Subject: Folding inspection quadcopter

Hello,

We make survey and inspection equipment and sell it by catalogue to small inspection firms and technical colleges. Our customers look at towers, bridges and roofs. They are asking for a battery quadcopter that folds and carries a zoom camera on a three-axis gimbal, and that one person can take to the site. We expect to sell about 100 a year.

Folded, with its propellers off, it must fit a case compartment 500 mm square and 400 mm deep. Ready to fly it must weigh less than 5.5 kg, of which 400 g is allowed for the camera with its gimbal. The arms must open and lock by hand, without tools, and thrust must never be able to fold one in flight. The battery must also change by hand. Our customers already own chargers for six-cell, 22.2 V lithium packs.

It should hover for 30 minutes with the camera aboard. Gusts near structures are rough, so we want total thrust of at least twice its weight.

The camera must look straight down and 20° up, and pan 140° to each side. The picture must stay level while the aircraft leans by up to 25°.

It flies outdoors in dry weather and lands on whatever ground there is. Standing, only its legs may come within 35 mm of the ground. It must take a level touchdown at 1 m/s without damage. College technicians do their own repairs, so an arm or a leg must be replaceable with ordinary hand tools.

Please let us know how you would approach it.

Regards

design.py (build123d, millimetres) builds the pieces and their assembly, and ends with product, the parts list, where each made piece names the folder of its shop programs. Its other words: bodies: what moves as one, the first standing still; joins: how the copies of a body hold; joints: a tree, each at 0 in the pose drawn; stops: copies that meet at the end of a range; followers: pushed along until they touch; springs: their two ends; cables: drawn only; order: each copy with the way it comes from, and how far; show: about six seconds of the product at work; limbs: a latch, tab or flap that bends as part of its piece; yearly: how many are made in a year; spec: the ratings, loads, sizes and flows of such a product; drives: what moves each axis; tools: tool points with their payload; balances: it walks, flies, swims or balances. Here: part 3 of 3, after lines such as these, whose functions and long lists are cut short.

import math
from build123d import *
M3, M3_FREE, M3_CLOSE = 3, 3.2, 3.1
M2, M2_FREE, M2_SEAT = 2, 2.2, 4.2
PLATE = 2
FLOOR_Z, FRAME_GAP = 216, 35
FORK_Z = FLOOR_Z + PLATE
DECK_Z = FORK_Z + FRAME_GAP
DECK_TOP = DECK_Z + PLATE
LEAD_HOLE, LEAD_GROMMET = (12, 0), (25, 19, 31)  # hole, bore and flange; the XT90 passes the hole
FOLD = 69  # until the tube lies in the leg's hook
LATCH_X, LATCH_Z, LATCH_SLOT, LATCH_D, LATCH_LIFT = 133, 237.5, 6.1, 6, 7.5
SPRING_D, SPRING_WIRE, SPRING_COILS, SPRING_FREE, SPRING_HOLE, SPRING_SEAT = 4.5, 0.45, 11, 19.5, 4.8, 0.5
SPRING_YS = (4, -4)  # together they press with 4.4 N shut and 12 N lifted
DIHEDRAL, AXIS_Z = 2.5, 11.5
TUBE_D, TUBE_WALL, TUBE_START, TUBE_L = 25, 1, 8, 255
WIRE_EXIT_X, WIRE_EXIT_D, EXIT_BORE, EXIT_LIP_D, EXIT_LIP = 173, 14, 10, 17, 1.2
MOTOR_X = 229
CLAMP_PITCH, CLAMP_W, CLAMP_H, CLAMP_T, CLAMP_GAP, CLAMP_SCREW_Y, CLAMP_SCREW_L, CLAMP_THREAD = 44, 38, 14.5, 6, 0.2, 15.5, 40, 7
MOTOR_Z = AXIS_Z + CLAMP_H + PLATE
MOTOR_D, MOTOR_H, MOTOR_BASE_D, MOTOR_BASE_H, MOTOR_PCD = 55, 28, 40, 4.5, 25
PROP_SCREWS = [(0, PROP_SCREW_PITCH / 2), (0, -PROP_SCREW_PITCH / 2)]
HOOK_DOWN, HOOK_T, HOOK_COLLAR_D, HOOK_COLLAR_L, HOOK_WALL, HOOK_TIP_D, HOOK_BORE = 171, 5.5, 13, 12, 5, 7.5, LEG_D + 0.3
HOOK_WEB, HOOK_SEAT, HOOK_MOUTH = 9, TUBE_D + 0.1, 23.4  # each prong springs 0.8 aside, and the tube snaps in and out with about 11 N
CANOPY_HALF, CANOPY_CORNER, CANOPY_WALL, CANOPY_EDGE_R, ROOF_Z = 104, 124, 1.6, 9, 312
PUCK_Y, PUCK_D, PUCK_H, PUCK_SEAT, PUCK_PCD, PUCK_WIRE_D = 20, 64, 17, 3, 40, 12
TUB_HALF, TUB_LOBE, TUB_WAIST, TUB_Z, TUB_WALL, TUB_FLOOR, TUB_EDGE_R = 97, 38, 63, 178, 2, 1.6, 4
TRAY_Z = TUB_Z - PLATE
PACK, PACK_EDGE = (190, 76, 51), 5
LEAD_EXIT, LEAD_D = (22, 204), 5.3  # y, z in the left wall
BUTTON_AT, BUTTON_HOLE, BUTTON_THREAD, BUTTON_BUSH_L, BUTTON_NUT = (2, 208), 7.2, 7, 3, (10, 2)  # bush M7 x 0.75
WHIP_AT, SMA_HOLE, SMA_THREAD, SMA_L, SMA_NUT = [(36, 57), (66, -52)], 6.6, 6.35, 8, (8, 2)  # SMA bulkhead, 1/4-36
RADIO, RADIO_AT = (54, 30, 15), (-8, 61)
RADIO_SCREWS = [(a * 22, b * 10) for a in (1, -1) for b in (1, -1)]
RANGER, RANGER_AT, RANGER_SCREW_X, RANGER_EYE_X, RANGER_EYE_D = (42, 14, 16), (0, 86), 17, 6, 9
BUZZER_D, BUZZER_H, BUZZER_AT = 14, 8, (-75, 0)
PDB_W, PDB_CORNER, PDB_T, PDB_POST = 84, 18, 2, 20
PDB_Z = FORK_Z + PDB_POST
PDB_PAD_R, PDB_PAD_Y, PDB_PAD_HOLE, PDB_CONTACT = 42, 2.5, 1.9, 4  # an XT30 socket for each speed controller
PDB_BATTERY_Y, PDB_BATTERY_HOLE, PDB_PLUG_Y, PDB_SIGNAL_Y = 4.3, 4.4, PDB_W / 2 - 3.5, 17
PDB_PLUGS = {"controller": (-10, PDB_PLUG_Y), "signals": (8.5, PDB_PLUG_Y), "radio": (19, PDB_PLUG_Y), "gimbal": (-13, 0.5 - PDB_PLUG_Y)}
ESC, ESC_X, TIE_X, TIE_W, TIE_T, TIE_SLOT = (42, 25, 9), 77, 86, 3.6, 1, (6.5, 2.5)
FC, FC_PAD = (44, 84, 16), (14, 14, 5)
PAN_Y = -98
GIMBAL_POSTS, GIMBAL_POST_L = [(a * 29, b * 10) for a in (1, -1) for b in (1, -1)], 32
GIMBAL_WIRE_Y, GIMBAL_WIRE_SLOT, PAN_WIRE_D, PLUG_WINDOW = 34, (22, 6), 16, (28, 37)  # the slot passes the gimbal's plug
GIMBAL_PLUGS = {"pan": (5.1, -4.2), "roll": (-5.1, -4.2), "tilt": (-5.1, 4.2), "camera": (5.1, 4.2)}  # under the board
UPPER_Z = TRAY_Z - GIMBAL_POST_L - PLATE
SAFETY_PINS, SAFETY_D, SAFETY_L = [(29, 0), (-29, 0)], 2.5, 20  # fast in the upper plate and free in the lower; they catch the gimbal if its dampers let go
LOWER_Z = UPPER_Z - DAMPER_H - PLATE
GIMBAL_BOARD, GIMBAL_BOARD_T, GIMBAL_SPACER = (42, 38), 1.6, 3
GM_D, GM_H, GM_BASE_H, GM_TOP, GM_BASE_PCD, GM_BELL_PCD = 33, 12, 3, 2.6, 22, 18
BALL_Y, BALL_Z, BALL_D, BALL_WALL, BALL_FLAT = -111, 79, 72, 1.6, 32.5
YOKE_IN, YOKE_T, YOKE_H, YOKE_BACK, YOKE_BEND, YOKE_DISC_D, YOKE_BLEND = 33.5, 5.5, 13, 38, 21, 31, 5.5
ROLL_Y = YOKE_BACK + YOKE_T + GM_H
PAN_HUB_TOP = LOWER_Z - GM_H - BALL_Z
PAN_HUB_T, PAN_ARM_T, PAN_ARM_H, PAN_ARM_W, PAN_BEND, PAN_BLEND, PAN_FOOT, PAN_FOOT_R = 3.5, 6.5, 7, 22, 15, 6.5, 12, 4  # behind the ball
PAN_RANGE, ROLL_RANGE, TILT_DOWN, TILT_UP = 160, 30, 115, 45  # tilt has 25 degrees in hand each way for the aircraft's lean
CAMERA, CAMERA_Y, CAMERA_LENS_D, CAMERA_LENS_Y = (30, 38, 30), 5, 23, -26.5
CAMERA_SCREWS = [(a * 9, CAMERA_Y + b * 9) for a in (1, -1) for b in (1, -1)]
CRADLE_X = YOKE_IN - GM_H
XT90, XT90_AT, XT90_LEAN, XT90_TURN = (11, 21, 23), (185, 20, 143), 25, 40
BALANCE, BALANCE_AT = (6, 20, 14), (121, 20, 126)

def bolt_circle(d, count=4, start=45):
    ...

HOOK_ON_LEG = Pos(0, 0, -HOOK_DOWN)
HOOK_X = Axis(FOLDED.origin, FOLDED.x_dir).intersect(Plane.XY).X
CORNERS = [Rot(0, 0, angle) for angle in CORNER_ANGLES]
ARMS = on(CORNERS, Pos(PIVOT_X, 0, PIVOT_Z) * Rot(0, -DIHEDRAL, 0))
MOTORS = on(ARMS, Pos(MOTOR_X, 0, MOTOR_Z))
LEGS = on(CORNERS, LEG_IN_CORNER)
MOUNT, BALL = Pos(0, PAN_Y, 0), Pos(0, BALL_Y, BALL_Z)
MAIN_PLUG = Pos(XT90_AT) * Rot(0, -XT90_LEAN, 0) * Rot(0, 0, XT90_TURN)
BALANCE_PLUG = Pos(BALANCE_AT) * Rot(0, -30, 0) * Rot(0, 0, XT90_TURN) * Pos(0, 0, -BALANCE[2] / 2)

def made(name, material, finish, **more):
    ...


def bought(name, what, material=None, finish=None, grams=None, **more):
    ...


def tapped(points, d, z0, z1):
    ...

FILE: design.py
def panel_thread(male, d, z0, z1):
    return [{"male": male, "d": d, "pitch": {SMA_THREAD: 0.706, BUTTON_THREAD: 0.75}[d], "from": [0, 0, z0], "to": [0, 0, z1]}]


def named(piece, *numbers):
    return [f"{piece}-{n}" for n in numbers]


def of_arm(k, piece, each=1):
    return named(piece, *range(k * each + 1, (k + 1) * each + 1))


def every(piece, count):
    return of_arm(0, piece, count)


def spot(frame, *point):
    return [round(v, 3) for v in (frame * Pos(*point)).position]


def way(frame, *direction):
    return [round(v, 5) for v in (frame * Pos(*direction)).position - frame.position]


def put(names, direction=None, travel=30, **more):
    return {"put": [names] if isinstance(names, str) else names, **({"from": list(direction), "travel": travel} if direction else {}), **more}


def cable(d, finish, corners):
    """A cable through corners (body, point, radius); with no radius it bends round 3.3 diameters."""
    points = [Vector(c[1]) for c in corners]
    ways = [(b - a).normalized() for a, b in zip(points, points[1:])]
    through = [(corners[0][0], points[0], ways[0])]
    for (body, _, radius), p, a, b in zip(corners[1:], points[1:], ways, ways[1:]):
        reach = (radius or 3.3 * d) * math.tan(math.radians(a.get_angle(b)) / 2)
        through += [(body, p - a * reach, a), (body, p + b * reach, b)]
    through.append((corners[-1][0], points[-1], ways[-1]))
    kept = [t for k, t in enumerate(through) if k == 0 or (t[1] - through[k - 1][1]).length > 0.3]
    return {"d": d, "finish": finish, "through": [[body, [round(v, 2) for v in p], [round(v, 4) for v in w]] for body, p, w in kept]}


def run(*points, body="frame", frame=Location()):
    """Corners (x, y, z) or (x, y, z, radius) of a cable on one body."""
    return [(body, spot(frame, *p[:3]), p[3] if len(p) > 3 else 0) for p in points]


SIDES = ("rear left", "rear right", "front right", "front left")
ABOVE, BELOW, AHEAD, BEHIND, LEFT, RIGHT = (0, 0, 1), (0, 0, -1), (0, -1, 0), (0, 1, 0), (1, 0, 0), (-1, 0, 0)
LAMINATE, ALLOY, STAINLESS = "phenolic laminate", "aluminium 6061-T6", "stainless steel 303"
CARBON, BLACK, RED, SHELL = "#24292a plastic", "#262b2c anodised aluminium", "#c8371e anodised aluminium", "#394241 paint"
NYLON = "#2e3535 plastic"
FRAME = "#24292a anodised aluminium"
MOTOR = "brushless outrunner motor 5008, 340 KV, 25.2 V 35 A, 0.4 N m"
GIMBAL_MOTOR = "brushless gimbal motor 2805, hollow shaft 8.5, with magnetic encoder, 12 V 1 A, 6.5 ohm, 0.05 N m"
PUCK, STRAP = "GNSS receiver with compass, 5 V 0.5 W", "hook-and-loop cinch strap 20 x 400 with steel buckle"
STEEL_BLACK, TIE = "blackened steel", "cable tie 3.6 x 140, nylon, 180 N"

pieces = {
    **made("Bottom plate", ALLOY, FRAME), **made("Top plate", ALLOY, FRAME), **made("Battery tray", ALLOY, FRAME),
    **made("Motor plate", ALLOY, FRAME), **made("Gimbal bracket", LAMINATE, CARBON),
    **made("Upper damper plate", LAMINATE, CARBON), **made("Lower damper plate", LAMINATE, CARBON),
    **made("Hinge fork", ALLOY, BLACK), **made("Arm sleeve", ALLOY, BLACK), **made("Pivot pin", STAINLESS, "stainless steel"),
    **made("Latch bar", ALLOY, RED), **made("Latch knob", ALLOY, RED), **made("Latch spring", "stainless steel 304", "stainless steel"),
    **made("Arm tube", ALLOY, "#2f3736 anodised aluminium"), **made("Tube plug", ALLOY, BLACK),
    **made("Upper clamp", ALLOY, BLACK), **made("Lower clamp", ALLOY, BLACK), **made("Propeller washer", ALLOY, BLACK),
    **made("Leg", "aluminium 7075-T6", "#3c4443 anodised aluminium"), **made("Leg socket", ALLOY, BLACK), **made("Leg hook", "PA12", NYLON),
    **made("Canopy", "PA12", SHELL), **made("Tub", "PA12", SHELL), **made("Canopy gasket", "foam", "black foam"),
    **made("Pack pad", "foam", "black foam"), **made("Controller pad", "foam", "grey foam"),
    **made("Power board", "FR4", "green"), **made("Gimbal board", "FR4", "green"),
    **made("Gimbal box", "PA12", NYLON), **made("Pan arm", ALLOY, BLACK), **made("Yoke", ALLOY, BLACK), **made("Side cap", "PA12", NYLON),
    **made("Camera cradle", "PA12", NYLON), **made("Ball front", "PA12", NYLON), **made("Ball rear", "PA12", NYLON),
    **made("Tilt axle", STAINLESS, "stainless steel"),
    **bought("Motor base", MOTOR, "aluminium 7075", BLACK, 16, threads=tapped(bolt_circle(MOTOR_PCD), M3, 0, MOTOR_BASE_H)),
    **bought("Motor stator", MOTOR, "copper on silicon steel", "#6b3a22 paint", 72),
    **bought("Motor bearing", MOTOR, "bearing steel", "steel", 2.7),
    **bought("Motor bell", MOTOR, "aluminium and steel", BLACK, 28, threads=tapped(PROP_SCREWS, M3, MOTOR_H, MOTOR_H - 6)),
    **bought("Motor magnets", MOTOR, "neodymium", "nickel", 13),
    **bought("Motor retaining ring", MOTOR, "spring steel", "steel", 0.2),
    **bought("Propeller CCW", "carbon propeller 18 x 6.1, anticlockwise", "carbon fibre", "#3a4443 plastic", 30),
    **bought("Propeller CW", "carbon propeller 18 x 6.1, clockwise", "carbon fibre", "#3a4443 plastic", 30),
    **bought("Gimbal motor base", GIMBAL_MOTOR, "aluminium", BLACK, 6, threads=tapped(bolt_circle(GM_BASE_PCD), M2, 0, GM_BASE_H)),
    **bought("Gimbal motor stator", GIMBAL_MOTOR, "copper on silicon steel", "copper", 13),
    **bought("Gimbal motor bearing", GIMBAL_MOTOR, "bearing steel", "steel", 0.8),
    **bought("Gimbal motor encoder", GIMBAL_MOTOR, "glass-epoxy board", "green", 0.5),
    **bought("Gimbal motor bell", GIMBAL_MOTOR, "aluminium, steel and magnets", BLACK, 15, threads=tapped(bolt_circle(GM_BELL_PCD), M2, GM_H, GM_H - GM_TOP)),
    **bought("Idler outer ring", "BEARING 684"), **bought("Idler inner ring", "BEARING 684"),
    **bought("Camera block", "zoom camera block 10x with inertial sensor, 12 V 3 W", "aluminium and glass", "black plastic", 70, threads=tapped(CAMERA_SCREWS, M2, -CAMERA[2] / 2, 4.5 - CAMERA[2] / 2)),
    **bought("Lens window", "coated glass window 25 x 1", "glass", "clear", 1.2),
    **bought("Speed controller", "brushless speed controller 40 A, 25.2 V, with heat spreader, XT30 plug and a supply current limit of 21 A", "aluminium and board", "black plastic", 25),
    **bought("Flight controller", "flight controller, cased, with gyroscopes and barometer, 5 V 2.5 W", "ABS", "dark grey plastic", 60),
    **bought("Satellite puck", PUCK, "ABS", SHELL, 48, threads=tapped(bolt_circle(PUCK_PCD), M3, 0, 6)), **bought("Puck lamp", PUCK, "PC", "#a8c84a plastic", 0.1),
    **bought("Radio unit", "radio and video air unit 2.4 GHz, 14 to 50 V, 4 W", "aluminium", "plain aluminium", 55, threads=tapped(RADIO_SCREWS, M3, 0, 6)),
    **bought("Rangefinder", "laser rangefinder module, 5 V 0.5 W", "ABS", "black plastic", 11, threads=tapped([(RANGER_SCREW_X, 0), (-RANGER_SCREW_X, 0)], M3, 0, 6)),
    **bought("Buzzer", "piezo buzzer 14 x 8, 5 V", "ABS", "black plastic", 2),
    **bought("Arming button", "panel push button with bush M7x0.75, 5 V", "PA6", "#d4502a plastic", 3, threads=panel_thread(True, BUTTON_THREAD, -TUB_WALL, BUTTON_BUSH_L)),
    **bought("Button nut", "thin panel nut M7x0.75, hexagon 10, 2 thick, brass", "brass", "nickel", 0.88, threads=panel_thread(False, BUTTON_THREAD, 0, BUTTON_NUT[1])),
    **bought("Long antenna", "whip antenna 2.4 GHz with knuckle and SMA bulkhead", "TPE", "black plastic", 14, threads=panel_thread(True, SMA_THREAD, 0, SMA_L)),
    **bought("Short antenna", "dipole antenna 2.4 GHz with knuckle and SMA bulkhead", "TPE", "black plastic", 10, threads=panel_thread(True, SMA_THREAD, 0, SMA_L)),
    **bought("Antenna nut", "SMA bulkhead nut 1/4-36", "brass", "brass", 0.4, threads=panel_thread(False, SMA_THREAD, 0, SMA_NUT[1])),
    **bought("Battery pack", "semi-solid lithium battery pack 6S 22.2 V 16 Ah, with protection board and thermistor", "lithium cells in shrink wrap", "#c9cdcc plastic", 1540),
    **bought("Pack strap", STRAP, "fabric", "#f2641e fabric", 9), **bought("Strap buckle", STRAP, "steel", STEEL_BLACK, 2.4),

    **bought("Main plug", "XT90 plug, 90 A", "PA6", "#e6b422 plastic", 8), **bought("Pack socket", "XT90-S anti-spark socket, 90 A", "PA6", "#e6b422 plastic", 9),
    **bought("Balance plug", "balance plug JST-XH 7 pin with grip", "PA6", "white plastic", 2),
    **bought("Damper", "gimbal damper ball 13 x 8", "silicone", "#303636 rubber", 0.8),
    **bought("Grommet", "rubber grommet for a 16 mm hole, 16 x 12, 2 mm panel", "rubber", "black rubber", 1.3),
    **bought("Lead grommet", "rubber grommet for a 25 mm hole, 25 x 19, 2 mm panel", "rubber", "black rubber", 2.99, flexible=True),
    **bought("Tube grommet", "rubber grommet for a 14 mm hole, 14 x 10, 1 mm panel", "rubber", "black rubber", 0.5), **bought("Puck ring", "ORING 50x2"),
    **bought("Cable tie", TIE, "PA6", "black plastic", 0.5, flexible=True), **bought("Lead tie", TIE, "PA6", "black plastic", 0.3, flexible=True),
    **bought("Loop tie", TIE, "PA6", "white plastic", 0.4, flexible=True),
    **bought("Standoff", "aluminium round spacer M3 x 35, threaded, outside 6", "aluminium", BLACK, 2.1, threads=tapped([(0, 0)], M3, 0, FRAME_GAP)),
    **bought("Gimbal post", "aluminium round spacer M3 x 32, threaded, outside 6", "aluminium", BLACK, 1.9, threads=tapped([(0, 0)], M3, 0, GIMBAL_POST_L)),
    **bought("Board spacer", "aluminium round spacer M3 x 20, threaded, outside 6", "aluminium", "plain aluminium", 1.21, threads=tapped([(0, 0)], M3, 0, PDB_POST)),
    **bought("Nylon spacer", "round spacer M2.5 x 3, bore 2.7, outside 5, nylon", "PA6", "white plastic", 0.05),
    **bought("Hinge bush", "flanged plain bush 4 x 5.5 x 4, flange 9.5, plastic", "filled pa6 with solid lubricant", "dark grey plastic", 0.12),
    **bought("Leg pin", "slotted spring pin ISO 8752 2.5 x 16, heavy duty, 4.38 kN", "spring steel", "oiled spring steel", 0.368, flexible=True),
    **bought("Hook pin", "slotted spring pin ISO 8752 2.5 x 12, heavy duty, 4.38 kN", "spring steel", "oiled spring steel", 0.274, flexible=True),
    **bought("Clamp dowel", "ISO2338 2x6"), **bought("Pan dowel", "ISO2338 4x14"), **bought("Safety nut", "ISO10511 M2.5"),
    **bought("Safety washer", "large washer DIN 9021 M2.5, 8 x 0.8", "steel", STEEL_BLACK, 0.28), **bought("Safety sleeve", "round spacer M2.5 x 12, bore 2.7, outside 4, aluminium", "aluminium", BLACK, 0.22),
    **bought("Pivot clip", "DIN6799 3.2"), **bought("Tub insert", "INSERT M3x4"),
    **{name: {"bought": "ISO10511 M3"} for name in ("Cross bolt nut", "Clamp nut", "Pan stop nut")},
    **{name: {"bought": size, "finish": STEEL_BLACK} for size, names in {
        "ISO7380 M3x6": ("Motor screw", "Unit screw", "Bracket screw", "Keel screw"),
        "ISO7380 M3x8": ("Fork top screw", "Standoff screw", "Board screw", "Puck screw", "Post screw", "Canopy screw"),
        "ISO7380 M3x10": ("Leg screw",), "ISO7380 M3x12": ("Propeller screw", "Tray screw", "Fork foot screw"), "ISO4762 M2.5x20": ("Safety pin",),
        "ISO4762 M3x8": ("Pan stop screw",), "ISO4762 M3x12": ("Pinch screw",), "ISO4762 M2x4": ("Gimbal screw 4",), "ISO4762 M2x5": ("Gimbal screw 5", "Tilt stop screw"),
        "ISO4762 M2x6": ("Gimbal screw 6", "Camera screw"), "ISO4762 M2x8": ("Gimbal screw 8",), "TAPPING 2.2x13": ("Box screw", "Ball screw")}.items() for name in names},
    **bought("Knob screw", "ISO4762 M3x10", finish="stainless steel"), **bought("Cross bolt", "ISO7380 M3x35"),
    **bought("Clamp screw", "socket cap screw M3 x 40, threaded to the head", "steel 12.9", STEEL_BLACK, 2.3,
             threads=[{"male": True, "d": M3, "pitch": 0.5, "from": [0, 0, 0], "to": [0, 0, -CLAMP_SCREW_L]}]),
}


def gimbal_motor_fixed(k):
    return of_arm(k, "Gimbal motor base") + of_arm(k, "Gimbal motor stator") + of_arm(k, "Gimbal motor bearing", 2) + of_arm(k, "Gimbal motor encoder")


def gimbal_motor(k):
    return gimbal_motor_fixed(k) + of_arm(k, "Gimbal motor bell")


bodies = {
    "frame": ["Bottom plate-1"],
    "pan": ["Gimbal motor bell-1", "Pan arm-1", "Pan dowel-1", *of_arm(0, "Gimbal screw 4", 4), *gimbal_motor_fixed(1), *of_arm(0, "Gimbal screw 6", 4)],
    "roll": ["Gimbal motor bell-2", "Yoke-1", *every("Gimbal screw 8", 4), "Gimbal motor bell-3", *of_arm(1, "Gimbal screw 4", 4), *every("Side cap", 2), "Tilt axle-1", "Idler inner ring-1",
             "Tilt stop screw-1"],
    "ball": ["Camera cradle-1", *gimbal_motor_fixed(2), *of_arm(1, "Gimbal screw 6", 4), "Idler outer ring-1", "Camera block-1", *every("Camera screw", 4),
             "Ball front-1", "Ball rear-1", "Lens window-1", *every("Ball screw", 4)],
}
GIMBAL_AXES = [("pan", "frame", "pan", [0, PAN_Y, LOWER_Z], ABOVE, [-PAN_RANGE, PAN_RANGE]), ("roll", "pan", "roll", [0, BALL_Y, BALL_Z], AHEAD, [-ROLL_RANGE, ROLL_RANGE]),
               ("tilt", "roll", "ball", [0, BALL_Y, BALL_Z], RIGHT, [-TILT_DOWN, TILT_UP])]
joints = [{"name": name, "type": "hinge", "on": base, "moves": moves, "at": at, "axis": list(axis), "range": span} for name, base, moves, at, axis, span in GIMBAL_AXES]
drives = [{"joint": axis[0], "by": [f"Gimbal motor stator-{k + 1}", f"Gimbal motor bell-{k + 1}"], "rated": 0.05, "peak": 0.08, "speed": 90} for k, axis in enumerate(GIMBAL_AXES)]
# Every screw in a metal thread that has no lock nut goes in with medium threadlocker
# The clamp nuts are tightened to 0.4 N m, which puts 110 MPa into the tube's wall; latch bars, slots and hooks get PTFE grease
joins = [
    *[[pad, other, "glue"] for pad in every("Controller pad", 4) for other in ("Top plate-1", "Flight controller-1")],
    ["Canopy gasket-1", "Top plate-1", "glue"], ["Pack pad-1", "Battery tray-1", "glue"], ["Buzzer-1", "Tub-1", "glue"],
    ["Lead tie-1", "Tub-1", "tie"], ["Lead grommet-1", "Bottom plate-1", "snap"], ["Pan dowel-1", "Pan arm-1", "press"],
    ["Main plug-1", "Pack socket-1", "press"],  # held by its sprung contacts, and parted by hand
    *[[insert, "Tub-1", "press"] for insert in every("Tub insert", 4)],  # knurled and melted in
    *[[grommet, panel, "snap"] for grommet, panel in zip(every("Grommet", 5), ["Bottom plate-1"] * 2 + ["Top plate-1"] * 2 + ["Tub-1"])],
    *[[damper, plate, "snap"] for damper in every("Damper", 4) for plate in ("Upper damper plate-1", "Lower damper plate-1")],
    *[[strap, other, "tie"] for strap in every("Pack strap", 2) for other in ("Battery pack-1", "Battery tray-1")],  # closed by hook and loop
    *[[cap, "Yoke-1", "glue"] for cap in every("Side cap", 2)], ["Lens window-1", "Ball front-1", "glue"],
    ["Tilt axle-1", "Yoke-1", "press"], ["Idler outer ring-1", "Camera cradle-1", "glue"], ["Idler inner ring-1", "Tilt axle-1", "press"],
]
stops, springs, limbs, followers, arm_groups, arm_steps, leg_steps, propeller_steps = [], [], [], [], [], [], [], []

for k, (side, corner, arm, motor, leg) in enumerate(zip(SIDES, CORNERS, ARMS, MOTORS, LEGS)):
    one = lambda piece: f"{piece}-{k + 1}"
    some = lambda piece, each: of_arm(k, piece, each)
    propeller = f"Propeller {'CW' if k % 2 else 'CCW'}-{k // 2 + 1}"
    motor_fixed = [one("Motor base"), one("Motor stator"), *some("Motor bearing", 2)]
    motor_turning = [one("Motor bell"), one("Motor magnets"), one("Motor retaining ring")]
    bodies[f"{side} arm"] = [one("Arm sleeve"), one("Arm tube"), one("Tube grommet"), *some("Pinch screw", 2), one("Cross bolt"), one("Cross bolt nut"), one("Tube plug"), *some("Upper clamp", 2),
                             *some("Lower clamp", 2), one("Motor plate"), *some("Clamp screw", 4), *some("Clamp nut", 4), *some("Motor screw", 4), *motor_fixed,
                             *some("Hinge bush", 2), one("Keel screw"), one("Clamp dowel")]
    bodies[f"{side} rotor"] = [*motor_turning, propeller, one("Propeller washer"), *some("Propeller screw", 2)]
    bodies[f"{side} latch"] = [one("Latch bar"), *some("Latch knob", 2), *some("Knob screw", 2)]
    across, back, outward, thrust = way(corner, 0, 1, 0), way(corner, 0, -1, 0), way(arm, 1, 0, 0), way(arm, 0, 0, 1)
    under = way(arm, 0, 0, -1)
    joints += [
        {"name": f"{side} latch", "type": "slide", "on": "frame", "moves": f"{side} latch", "at": spot(corner, LATCH_X, 0, LATCH_Z), "axis": list(ABOVE), "range": [0, LATCH_LIFT]},
        {"name": f"{side} fold", "type": "hinge", "on": "frame", "moves": f"{side} arm", "at": spot(arm, 0, 0, 0), "axis": across, "range": [0, FOLD],
         "after": {f"{side} latch": LATCH_LIFT}, "holds_by": [one("Latch bar"), one("Arm sleeve")], "lifted": True},
        {"name": f"{side} rotor", "type": "hinge", "on": f"{side} arm", "moves": f"{side} rotor", "at": spot(motor, 0, 0, 0), "axis": under if k % 2 else thrust},
    ]
    stops += [{"joint": f"{side} fold", "at": 0, "between": [one("Arm sleeve"), one("Hinge fork")]}, {"joint": f"{side} fold", "at": FOLD, "between": [one("Arm tube"), one("Leg hook")]},
              {"joint": f"{side} latch", "at": 0, "between": [one("Latch bar"), one("Arm sleeve")]}, {"joint": f"{side} latch", "at": LATCH_LIFT, "between": [one("Latch bar"), one("Hinge fork")]}]
    springs += [{"copy": spring, "from": [f"{side} latch", spot(corner, LATCH_X, y, LATCH_Z + SPRING_SEAT)], "to": ["frame", spot(corner, LATCH_X, y, DECK_Z)]}
                for spring, y in zip(some("Latch spring", 2), SPRING_YS)]
    for n, s in enumerate((1, -1), 1):  # the hook's prongs bend aside for the tube
        root_y, reach = HOOK_WEB / 2 + 1.5, HOOK_SEAT / 2 + HOOK_TIP_D + 1
        low, high = sorted((s * root_y, s * reach))
        limbs.append({"name": f"{side} prong {n}", "of": one("Leg hook"), "box": [[HOOK_X - HOOK_SEAT / 2 - HOOK_WALL, low, -HOOK_T], [HOOK_X + reach, high, HOOK_T]],
                      "at": spot(leg * HOOK_ON_LEG, HOOK_X - (HOOK_SEAT + HOOK_WALL) / 2 + 1, s * root_y, 0), "axis": way(leg, 0, 0, s), "range": [0, 2.5]})
        followers.append({"joint": f"{side} prong {n}", "between": [one("Leg hook"), one("Arm tube")], "toward": -1})
    drives.append({"joint": f"{side} rotor", "by": [one("Motor stator"), one("Motor bell")], "rated": 0.4, "peak": 0.75, "speed": 36000})
    joins += [[one("Arm sleeve"), one("Arm tube"), "clamp"], [one("Tube plug"), one("Arm tube"), "glue"], [one("Tube grommet"), one("Arm tube"), "snap"],
              [one("Leg socket"), one("Leg"), "clamp"], [one("Leg hook"), one("Leg"), "glue"], [one("Leg pin"), one("Leg"), "press"], [one("Hook pin"), one("Leg"), "press"],
              *[[bush, one("Arm sleeve"), "press"] for bush in some("Hinge bush", 2)], [one("Clamp dowel"), some("Upper clamp", 2)[1], "press"],
              *[[clip, one("Pivot pin"), "snap"] for clip in some("Pivot clip", 2)], [one("Speed controller"), "Bottom plate-1", "glue"], [one("Cable tie"), one("Speed controller"), "tie"],
              *[[half, one("Arm tube"), "clamp"] for half in some("Upper clamp", 2) + some("Lower clamp", 2)]]
    arm_groups += [
        {"group": f"{side} mount", "steps": [put(one("Motor plate")), put(some("Upper clamp", 2), under), put(one("Clamp dowel"), under, 20), put(some("Clamp screw", 4), thrust, 45),
                                             put(motor_fixed + motor_turning, thrust), put(some("Motor screw", 4), under)]},
        {"group": f"{side} arm", "steps": [put(one("Arm sleeve")), put(some("Hinge bush", 2)[0], across, 10), put(some("Hinge bush", 2)[1], back, 10), put(one("Arm tube"), outward, 60),
                                           put(one("Tube grommet"), thrust, 15), put(one("Cross bolt"), across, 40), put(one("Cross bolt nut"), back), put(one("Keel screw"), under),
                                           put(some("Pinch screw", 2), across), put(f"@{side} mount", thrust, 50), put(some("Lower clamp", 2), under), put(some("Clamp nut", 4), under),
                                           put(one("Tube plug"), outward)]},
    ]
    arm_steps += [put(f"@{side} arm", way(corner, 1, 0, 0), 40),
                  put(one("Pivot pin"), back, 42), put(some("Pivot clip", 2), way(corner, 1, 0, 0), 10), put(one("Latch bar"), across, 40),
                  put(some("Latch knob", 2)[0], across, 8), put(some("Latch knob", 2)[1], back, 8), put(some("Knob screw", 2)[0], across, 12), put(some("Knob screw", 2)[1], back, 12)]
    leg_steps += [put(one("Leg"), way(leg, 0, 0, -1)), put(one("Leg pin"), back, 20), put(one("Leg screw"), back), put(one("Leg hook"), way(leg, 0, 0, -1), 70),
                  put(one("Hook pin"), back, 20)]
    propeller_steps += [put(propeller, thrust), put(one("Propeller washer"), thrust), put(some("Propeller screw", 2), thrust)]

order = [
    *arm_groups,
    {"group": "tub", "steps": [put("Tub-1"), put(every("Tub insert", 4), BELOW), put("Grommet-5", LEFT), put("Arming button-1", RIGHT, 12), put("Button nut-1", LEFT),
                               put(["Radio unit-1", "Rangefinder-1", "Buzzer-1"], ABOVE, 45), put(every("Unit screw", 6), BELOW),
                               put(["Long antenna-1", "Short antenna-1"], BELOW), put(every("Antenna nut", 2), ABOVE, 45),
                               put("Lead tie-1", in_place="tied")]},
    {"group": "tray", "steps": [put("Battery tray-1"), put("Pack pad-1", BELOW), put(every("Strap buckle", 2), AHEAD), put(every("Pack strap", 2), in_place="threaded")]},
    {"group": "canopy", "steps": [put("Canopy-1"), put("Puck ring-1", ABOVE), put(["Satellite puck-1", "Puck lamp-1"], ABOVE), put(every("Puck screw", 4), BELOW)]},
    {"group": "ball", "steps": [put("Camera cradle-1"), put(gimbal_motor(2), LEFT), put(of_arm(1, "Gimbal screw 6", 4), RIGHT, 70),
                                put("Camera block-1", AHEAD, 45), put(every("Camera screw", 4), BELOW), put("Ball rear-1", BEHIND, 45), put("@face", AHEAD, 45), put(every("Ball screw", 4), BEHIND, 40)]},
    {"group": "idler", "steps": [put("Tilt axle-1"), put(["Idler outer ring-1", "Idler inner ring-1"], LEFT, 10)]},  # the axle stands on its head, and the press bears on the inner ring
    {"group": "pan arm", "steps": [put("Pan arm-1"), put("Pan dowel-1", ABOVE)]},
    {"group": "yoke", "steps": [put("Yoke-1"), put(gimbal_motor(1), BEHIND), put(every("Gimbal screw 8", 4), AHEAD)]},
    {"group": "gimbal mount", "steps": [put("Upper damper plate-1"), put(every("Nylon spacer", 4), ABOVE), put("Gimbal board-1", ABOVE), put("Gimbal box-1", ABOVE), put(every("Box screw", 4), BELOW),
                                        put(every("Gimbal post", 4), ABOVE), put(of_arm(0, "Post screw", 4), BELOW), put("Gimbal bracket-1", ABOVE), put(of_arm(1, "Post screw", 4), ABOVE)]},
    {"group": "gimbal", "steps": [put("Lower damper plate-1"), put("Pan stop screw-1", BELOW), put("Pan stop nut-1", ABOVE),
                                  put(gimbal_motor(0), BELOW), put(every("Gimbal screw 5", 4), ABOVE), put("@pan arm", BELOW), put(of_arm(0, "Gimbal screw 4", 4), BELOW),
                                  put(every("Damper", 4), ABOVE), put("@gimbal mount", ABOVE), put(every("Safety sleeve", 2), BELOW),
                                  put(every("Safety washer", 2), BELOW), put(every("Safety pin", 2), BELOW),
                                  *[put(f"Safety nut-{k}", path=[[0, 0, 10], [x, y, 0]]) for k, (x, y) in enumerate(SAFETY_PINS, 1)],
                                  put("@yoke", AHEAD, 90), put(of_arm(0, "Gimbal screw 6", 4), BEHIND), put("@ball", AHEAD, 80), put(of_arm(1, "Gimbal screw 4", 4), LEFT), put("@idler", RIGHT),  # a forked anvil backs the yoke's disc
                                  put("Tilt stop screw-1", RIGHT), put("Side cap-1", LEFT), put("Side cap-2", RIGHT)]},
    put("Bottom plate-1"), put([*every("Grommet", 2), "Lead grommet-1"], ABOVE), put(every("Hinge fork", 4), ABOVE), put(every("Leg socket", 4), BELOW), put(every("Fork foot screw", 16), BELOW),
    put(every("Standoff", 4) + every("Board spacer", 4), ABOVE), put(every("Standoff screw", 4) + every("Board screw", 4), BELOW),
    put(of_arm(1, "Standoff", 4), BELOW), put(of_arm(1, "Standoff screw", 4), ABOVE), *arm_steps, put(every("Latch spring", 8), ABOVE),
    put(every("Speed controller", 4), ABOVE, 40), put(every("Cable tie", 4), in_place="tied"), put("Power board-1", ABOVE), put(of_arm(1, "Board screw", 4), ABOVE),
    put("Top plate-1", ABOVE), put(every("Fork top screw", 16) + of_arm(2, "Standoff screw", 4), ABOVE), put(named("Grommet", 3, 4), ABOVE, 10),
    put(every("Controller pad", 4), ABOVE), put("Flight controller-1", ABOVE), *leg_steps,
    put("@tub", BELOW, 260), put("@tray", BELOW, 20), put(every("Tray screw", 4), BELOW),
    put("Canopy gasket-1", ABOVE), put("@canopy", ABOVE, 80), put(every("Canopy screw", 4), ABOVE),
    put("@gimbal", BELOW, 200), put(every("Bracket screw", 4), BELOW), put("Battery pack-1", RIGHT, 260),
    put("Main plug-1", LEFT), put("Pack socket-1", way(MAIN_PLUG, 0, 0, -1)), put("Balance plug-1", LEFT),  # the plugs come on their leads
    put("Loop tie-1", in_place="tied"), *propeller_steps,
]
order.insert(len(arm_groups), {"group": "face", "steps": [put("Ball front-1"), put("Lens window-1", BEHIND, 40)]})

# Rails
#   22.2 V (25.2 V full), 22 A in hover, 88 A for seconds at full thrust: pack, XT90-S (90 A), 10 AWG leads, power board with its current shunt.
#     The leads are soldered to the board on the bench, and their plug goes down through the bottom plate's hole.
#     Each 40 A speed controller plugs into the board by an XT30 on two 14 AWG leads, and by a JST GH on its signal lead.
#     It is set to draw 21 A at most; its three 16 AWG phases then carry up to 27 A, which is the motor's peak torque.
#     The phases plug into the controller with bullet contacts, which are left out
#   22.2 V behind a 1 A fuse of its own: radio unit (0.2 A). No fault of the payload reaches it.
#   12 V, 5 A, fused, from the power board by Pico-Lock plugs (two 3.5 A contacts a pole): only the gimbal board, 4.5 A at most.
#     It drives the three gimbal motors (1.6 A a phase at peak torque, 1.4 A from the rail), steps down to 3.3 V for itself and the encoders, and feeds the camera (0.25 A).
#     Each motor and the camera has one lead with a latched Pico-Clasp plug (2 A a contact), which passes the hollow shafts.
#     The motors' plugs have six ways, all pinned alike; the camera's has five, so that it can't change places with one of them.
#   5 V, 3 A, fused, from the power board: flight controller, which feeds and reads the puck, the rangefinder, the buzzer and the arming button.
#   Stop: the arming button or the handset takes the signal from all speed controllers; the XT90 is the hard cut. No axis has a brake.
#   A signal or low-voltage lead has several cores and ends in a keyed plug; it is drawn as one round cable
RED_LEAD, BLACK_LEAD, GREY_LEAD = "#d8401f rubber", "#1f2323 rubber", "grey rubber"
PDB_TOP, FC_END, FC_Z = PDB_Z + PDB_T + 0.8, FC[1] / 2, DECK_TOP + FC_PAD[2]
RADIO_TOP, GIMBAL_TOP = TUB_Z + TUB_FLOOR + RADIO[2], UPPER_Z + PLATE + GIMBAL_SPACER + GIMBAL_BOARD_T
GIMBAL_IN, ESC_TOP = PAN_Y + GIMBAL_WIRE_Y, FORK_Z + ESC[2]


def to_socket(name):
    x, y = PDB_PLUGS[name]
    return x, math.copysign(PDB_W / 2 - 1, y), PDB_TOP


def to_gimbal(x):
    """Down through the tub's slot, and into the socket at the back of the gimbal box."""
    return (x, GIMBAL_IN, GIMBAL_TOP + 1.3), (x, PAN_Y + GIMBAL_BOARD[1] / 2, GIMBAL_TOP + 1.3)


cables = []
for s, colour, to_pack in ((-1, RED_LEAD, [(145, 26, 124), (114, 30, 163), (PACK[0] / 2, 30, 164)]), (1, BLACK_LEAD, [(150, 15, 134), (126, 12, 144), (PACK[0] / 2, 8, 145)])):
    x, y, z = LEAD_HOLE[0], LEAD_EXIT[0] + 2.8 * s, LEAD_EXIT[1]
    turn = Vector(spot(MAIN_PLUG, 0, 5.3 * s, -XT90[2] - 13))
    loop = [(*turn, 3 * LEAD_D), (*turn + (-27, 0, -14), 3 * LEAD_D)]
    cables += [cable(LEAD_D, colour, run((x, PDB_BATTERY_Y * s, PDB_Z), (x, PDB_BATTERY_Y * s, PDB_Z - 4), (x, 2.8 * s, FORK_Z + 3), (x, 2.8 * s, 196), (76, y, z), (104, y, z), (128, y, 210 + s), (160 + 2 * s, y, 190 + s))
                     + run((0, 5.3 * s, XT90[2] + 10), (0, 5.3 * s, XT90[2]), frame=MAIN_PLUG)),
               cable(LEAD_D, colour, run((0, 5.3 * s, -XT90[2]), frame=MAIN_PLUG) + run(*loop, *to_pack))]
cables.append(cable(2.5, BLACK_LEAD, run((PACK[0] / 2, 16, 140), (113, 19, 140)) + run((0, 0, BALANCE[2]), frame=BALANCE_PLUG)))

for side, corner, arm in zip(SIDES, CORNERS, ARMS):
    outer, socket_z = ESC_X + ESC[0] / 2, PDB_Z + PDB_T + 2.6
    for y, colour in ((PDB_PAD_Y, BLACK_LEAD), (-PDB_PAD_Y, RED_LEAD)):
        cables.append(cable(3.2, colour, run((PDB_PAD_R + PDB_CONTACT, y, socket_z), (ESC_X, y, socket_z), (ESC_X, y, ESC_TOP), frame=corner)))
    a, b = (math.copysign(1, v) for v in way(corner, 1, 0, 0)[:2])
    cables.append(cable(1.8, "white rubber", run(*[(a * x, b * y, z) for x, y, z in ((PDB_W / 2 - 1, PDB_SIGNAL_Y, PDB_TOP), (54, PDB_SIGNAL_Y, PDB_TOP), (54, 41, PDB_TOP), (54, 41, ESC_TOP))])))
    for y in (-2.7, 0, 2.7):  # the phases hump up in the fork, so that the arm can fold
        base_z = MOTOR_Z + MOTOR_BASE_H / 2
        cables.append(cable(2.5, BLACK_LEAD, run((outer, y, 224.5), (103.5, y, 224.5), (115, y, 242), (126, y, 229.5), frame=corner)
                            + run((TUBE_START + 4, y, AXIS_Z - 4.5), (WIRE_EXIT_X - 16, y, AXIS_Z - 4.5), (WIRE_EXIT_X + 9, y, base_z + 2), (MOTOR_X - 28, y, base_z),
                                  (MOTOR_X - MOTOR_BASE_D / 2, y, base_z), body=f"{side} arm", frame=arm)))

cables += [
    cable(2.2, GREY_LEAD, run((-8, FC_END, FC_Z + 6), (-3, 59.5, FC_Z + 6), (-3, 59.5, PDB_TOP + 1), to_socket("controller"))),  # 5 V, voltage and current to the flight controller
    cable(2.2, GREY_LEAD, run((8, FC_END, FC_Z + 6), (3, 59.5, FC_Z + 6), (3, 59.5, PDB_TOP + 1), to_socket("signals"))),  # four motor signals
    cable(1.6, GREY_LEAD, run((-2.5, FC_END, FC_Z + 12), (-2.5, 64, FC_Z + 12), (-2.5, 64, RADIO_TOP))),  # handset and telemetry
    cable(1.6, GREY_LEAD, run((1, FC_END, FC_Z + 12), (1, 65.5, FC_Z + 12), (1, 65.5, 205), (0, RANGER_AT[1], 205), (0, RANGER_AT[1], TUB_Z + TUB_FLOOR + RANGER[2]))),  # rangefinder
    cable(2.2, RED_LEAD, run(to_socket("radio"), (PDB_PLUGS["radio"][0], 52, PDB_TOP), (3.5, 61, 231), (3.5, 61, RADIO_TOP))),  # the radio's own feed
    cable(2.5, BLACK_LEAD, run((0, -12, FC_Z + FC[2]), (0, -12, 286), (0, -45, 286), (38, -45, 287), (38, 48, 289), (-38, 48, 291), (-38, -10, 293), (0, -10, 295), (0, PUCK_Y, 297),
                               (0, PUCK_Y, ROOF_Z + PUCK_SEAT))),  # puck; its loop lets the canopy be lifted off and laid aside
    cable(3, RED_LEAD, run(to_socket("gimbal"), (-3, GIMBAL_IN, PDB_TOP), (-3, GIMBAL_IN, 203), (-4, GIMBAL_IN, 185), *to_gimbal(-4))),  # 12 V to the gimbal
    cable(1.6, GREY_LEAD, run((2.5, -FC_END, FC_Z + 12), (2.5, GIMBAL_IN, FC_Z + 12), (2.5, GIMBAL_IN, 203), (4, GIMBAL_IN, 185), *to_gimbal(4))),  # gimbal commands
    cable(2.5, "blue rubber", run((-8, RADIO_AT[1] - RADIO[1] / 2, 188), (-8, 20, 188), (0, GIMBAL_IN, 191), *to_gimbal(0))),  # video
    cable(1.6, GREY_LEAD, run((3, -FC_END, FC_Z + 6), (3, -60, FC_Z + 6), (3, -60, 204), (68, BUTTON_AT[0], BUTTON_AT[1]), (TUB_HALF - 14, *BUTTON_AT))),  # arming button
    cable(1.6, GREY_LEAD, run((-3, -FC_END, FC_Z + 6), (-3, -60, FC_Z + 6), (-3, -60, 202), (*BUZZER_AT, 202), (*BUZZER_AT, TUB_Z + TUB_FLOOR + BUZZER_H))),  # buzzer
    cable(1.8, BLACK_LEAD, run((12, 57, RADIO_TOP), (12, 57, 204), (*WHIP_AT[0], 204), (*WHIP_AT[0], TUB_Z + SMA_L))),  # coaxial leads to the whips
    cable(1.8, BLACK_LEAD, run((12, 50, RADIO_TOP), (12, 50, 210), (42, -42, 210), (*WHIP_AT[1], 210), (*WHIP_AT[1], TUB_Z + SMA_L))),
]


GIMBAL_LEAD = 2  # six cores for three phases and the encoder, or five for the camera's supply, video and commands
GIMBAL_BEND = 3 * GIMBAL_LEAD


def from_socket(name, x, y):
    """From a socket under the gimbal board, round a slack loop between the damper plates, to this place over the pan motor."""
    at_x, at_y = GIMBAL_PLUGS[name]
    a, b, high, low = math.copysign(1, at_x), math.copysign(1, at_y), GIMBAL_TOP - GIMBAL_BOARD_T - 2, LOWER_Z + PLATE + 4.2
    return run((at_x, at_y + 3.5 * b, high), (at_x, 16.5 * b, high, GIMBAL_BEND), (15.5 * a, 16.5 * b, low, GIMBAL_BEND), (15.5 * a, 3 * b, low, GIMBAL_BEND), (x, y, low, GIMBAL_BEND), frame=MOUNT)


def through_pan(name, x):
    """Through the pan shaft, and down the pan arm's groove."""
    y, z = PAN_Y - BALL_Y - 1.5, PAN_HUB_TOP - PAN_HUB_T - 1.3
    return from_socket(name, x, -1.5) + run((x, y, z, GIMBAL_BEND), (x, ROLL_Y + 1.6, z, PAN_BEND + 2), body="pan", frame=BALL)


def through_roll(name, x, z):
    """On through the roll shaft, the yoke's groove and the tilt shaft."""
    return (through_pan(name, x) + run((x, ROLL_Y + 1.6, z, GIMBAL_BEND), body="pan", frame=BALL)
            + run((x, YOKE_BACK + 1.5, z, GIMBAL_BEND), (YOKE_IN + 1.5, YOKE_BACK + 1.5, z, YOKE_BEND + 1.5), (YOKE_IN + 1.5, -0.5, z, GIMBAL_BEND), body="roll", frame=BALL))


cables += [cable(GIMBAL_LEAD, BLACK_LEAD, corners) for corners in (
    from_socket("pan", 3.5, -5.3) + run((3.5, -5.3, LOWER_Z - 0.4), frame=MOUNT),
    through_pan("roll", 2.1) + run((2.1, ROLL_Y + 1.1, 7), body="pan", frame=BALL),
    through_roll("tilt", -2.1, -1.05) + run((CRADLE_X, -0.5, -1.05), body="ball", frame=BALL),
    through_roll("camera", 0, 1.05) + run((CAMERA[0] / 2, -0.5, 1.05), body="ball", frame=BALL))]

product = {
    "name": "Folding inspection quadcopter with gimbal camera",
    "yearly": 100,
    "pieces": pieces, "bodies": bodies, "joins": joins, "joints": joints, "stops": stops, "springs": springs, "limbs": limbs, "followers": followers,
    "drives": drives, "cables": cables, "order": order,
    "balances": True,
    "tools": [{"on": "Gimbal bracket-1", "at": [0, PAN_Y, TRAY_Z], "payload_kg": 0.4},  # the payload mount; the gimbal camera is that payload
              {"on": "Camera block-1", "at": [0, BALL_Y + CAMERA_LENS_Y, BALL_Z], "payload_kg": 0}],
    "show": [
        {"move": {f"{side} latch": LATCH_LIFT for side in SIDES}, "seconds": 0.2},
        {"move": {f"{side} fold": 40 for side in SIDES}, "seconds": 0.7},
        {"move": {f"{side} fold": 0 for side in SIDES}, "seconds": 0.7},
        {"move": {f"{side} latch": 0 for side in SIDES}, "seconds": 0.2},
        {"move": {f"{side} rotor": 720 for side in SIDES}, "seconds": 0.8},
        {"move": {**{f"{side} rotor": 2160 for side in SIDES}, "pan": 100, "tilt": -45}, "seconds": 1.1, "steady": True},
        {"move": {**{f"{side} rotor": 3960 for side in SIDES}, "pan": -100, "tilt": -90, "roll": 20}, "seconds": 1.4, "steady": True},
        {"move": {**{f"{side} rotor": 5040 for side in SIDES}, "pan": 0, "tilt": 25, "roll": -20}, "seconds": 1, "steady": True},
        {"move": {**{f"{side} rotor": 5760 for side in SIDES}, "tilt": 0, "roll": 0}, "seconds": 0.8},
    ],
    "spec": {"grams": 4500, "volts": 22.2, "loads": [{"on": "Motor plate-1", "newtons": 35, "way": list(ABOVE)}]},
}
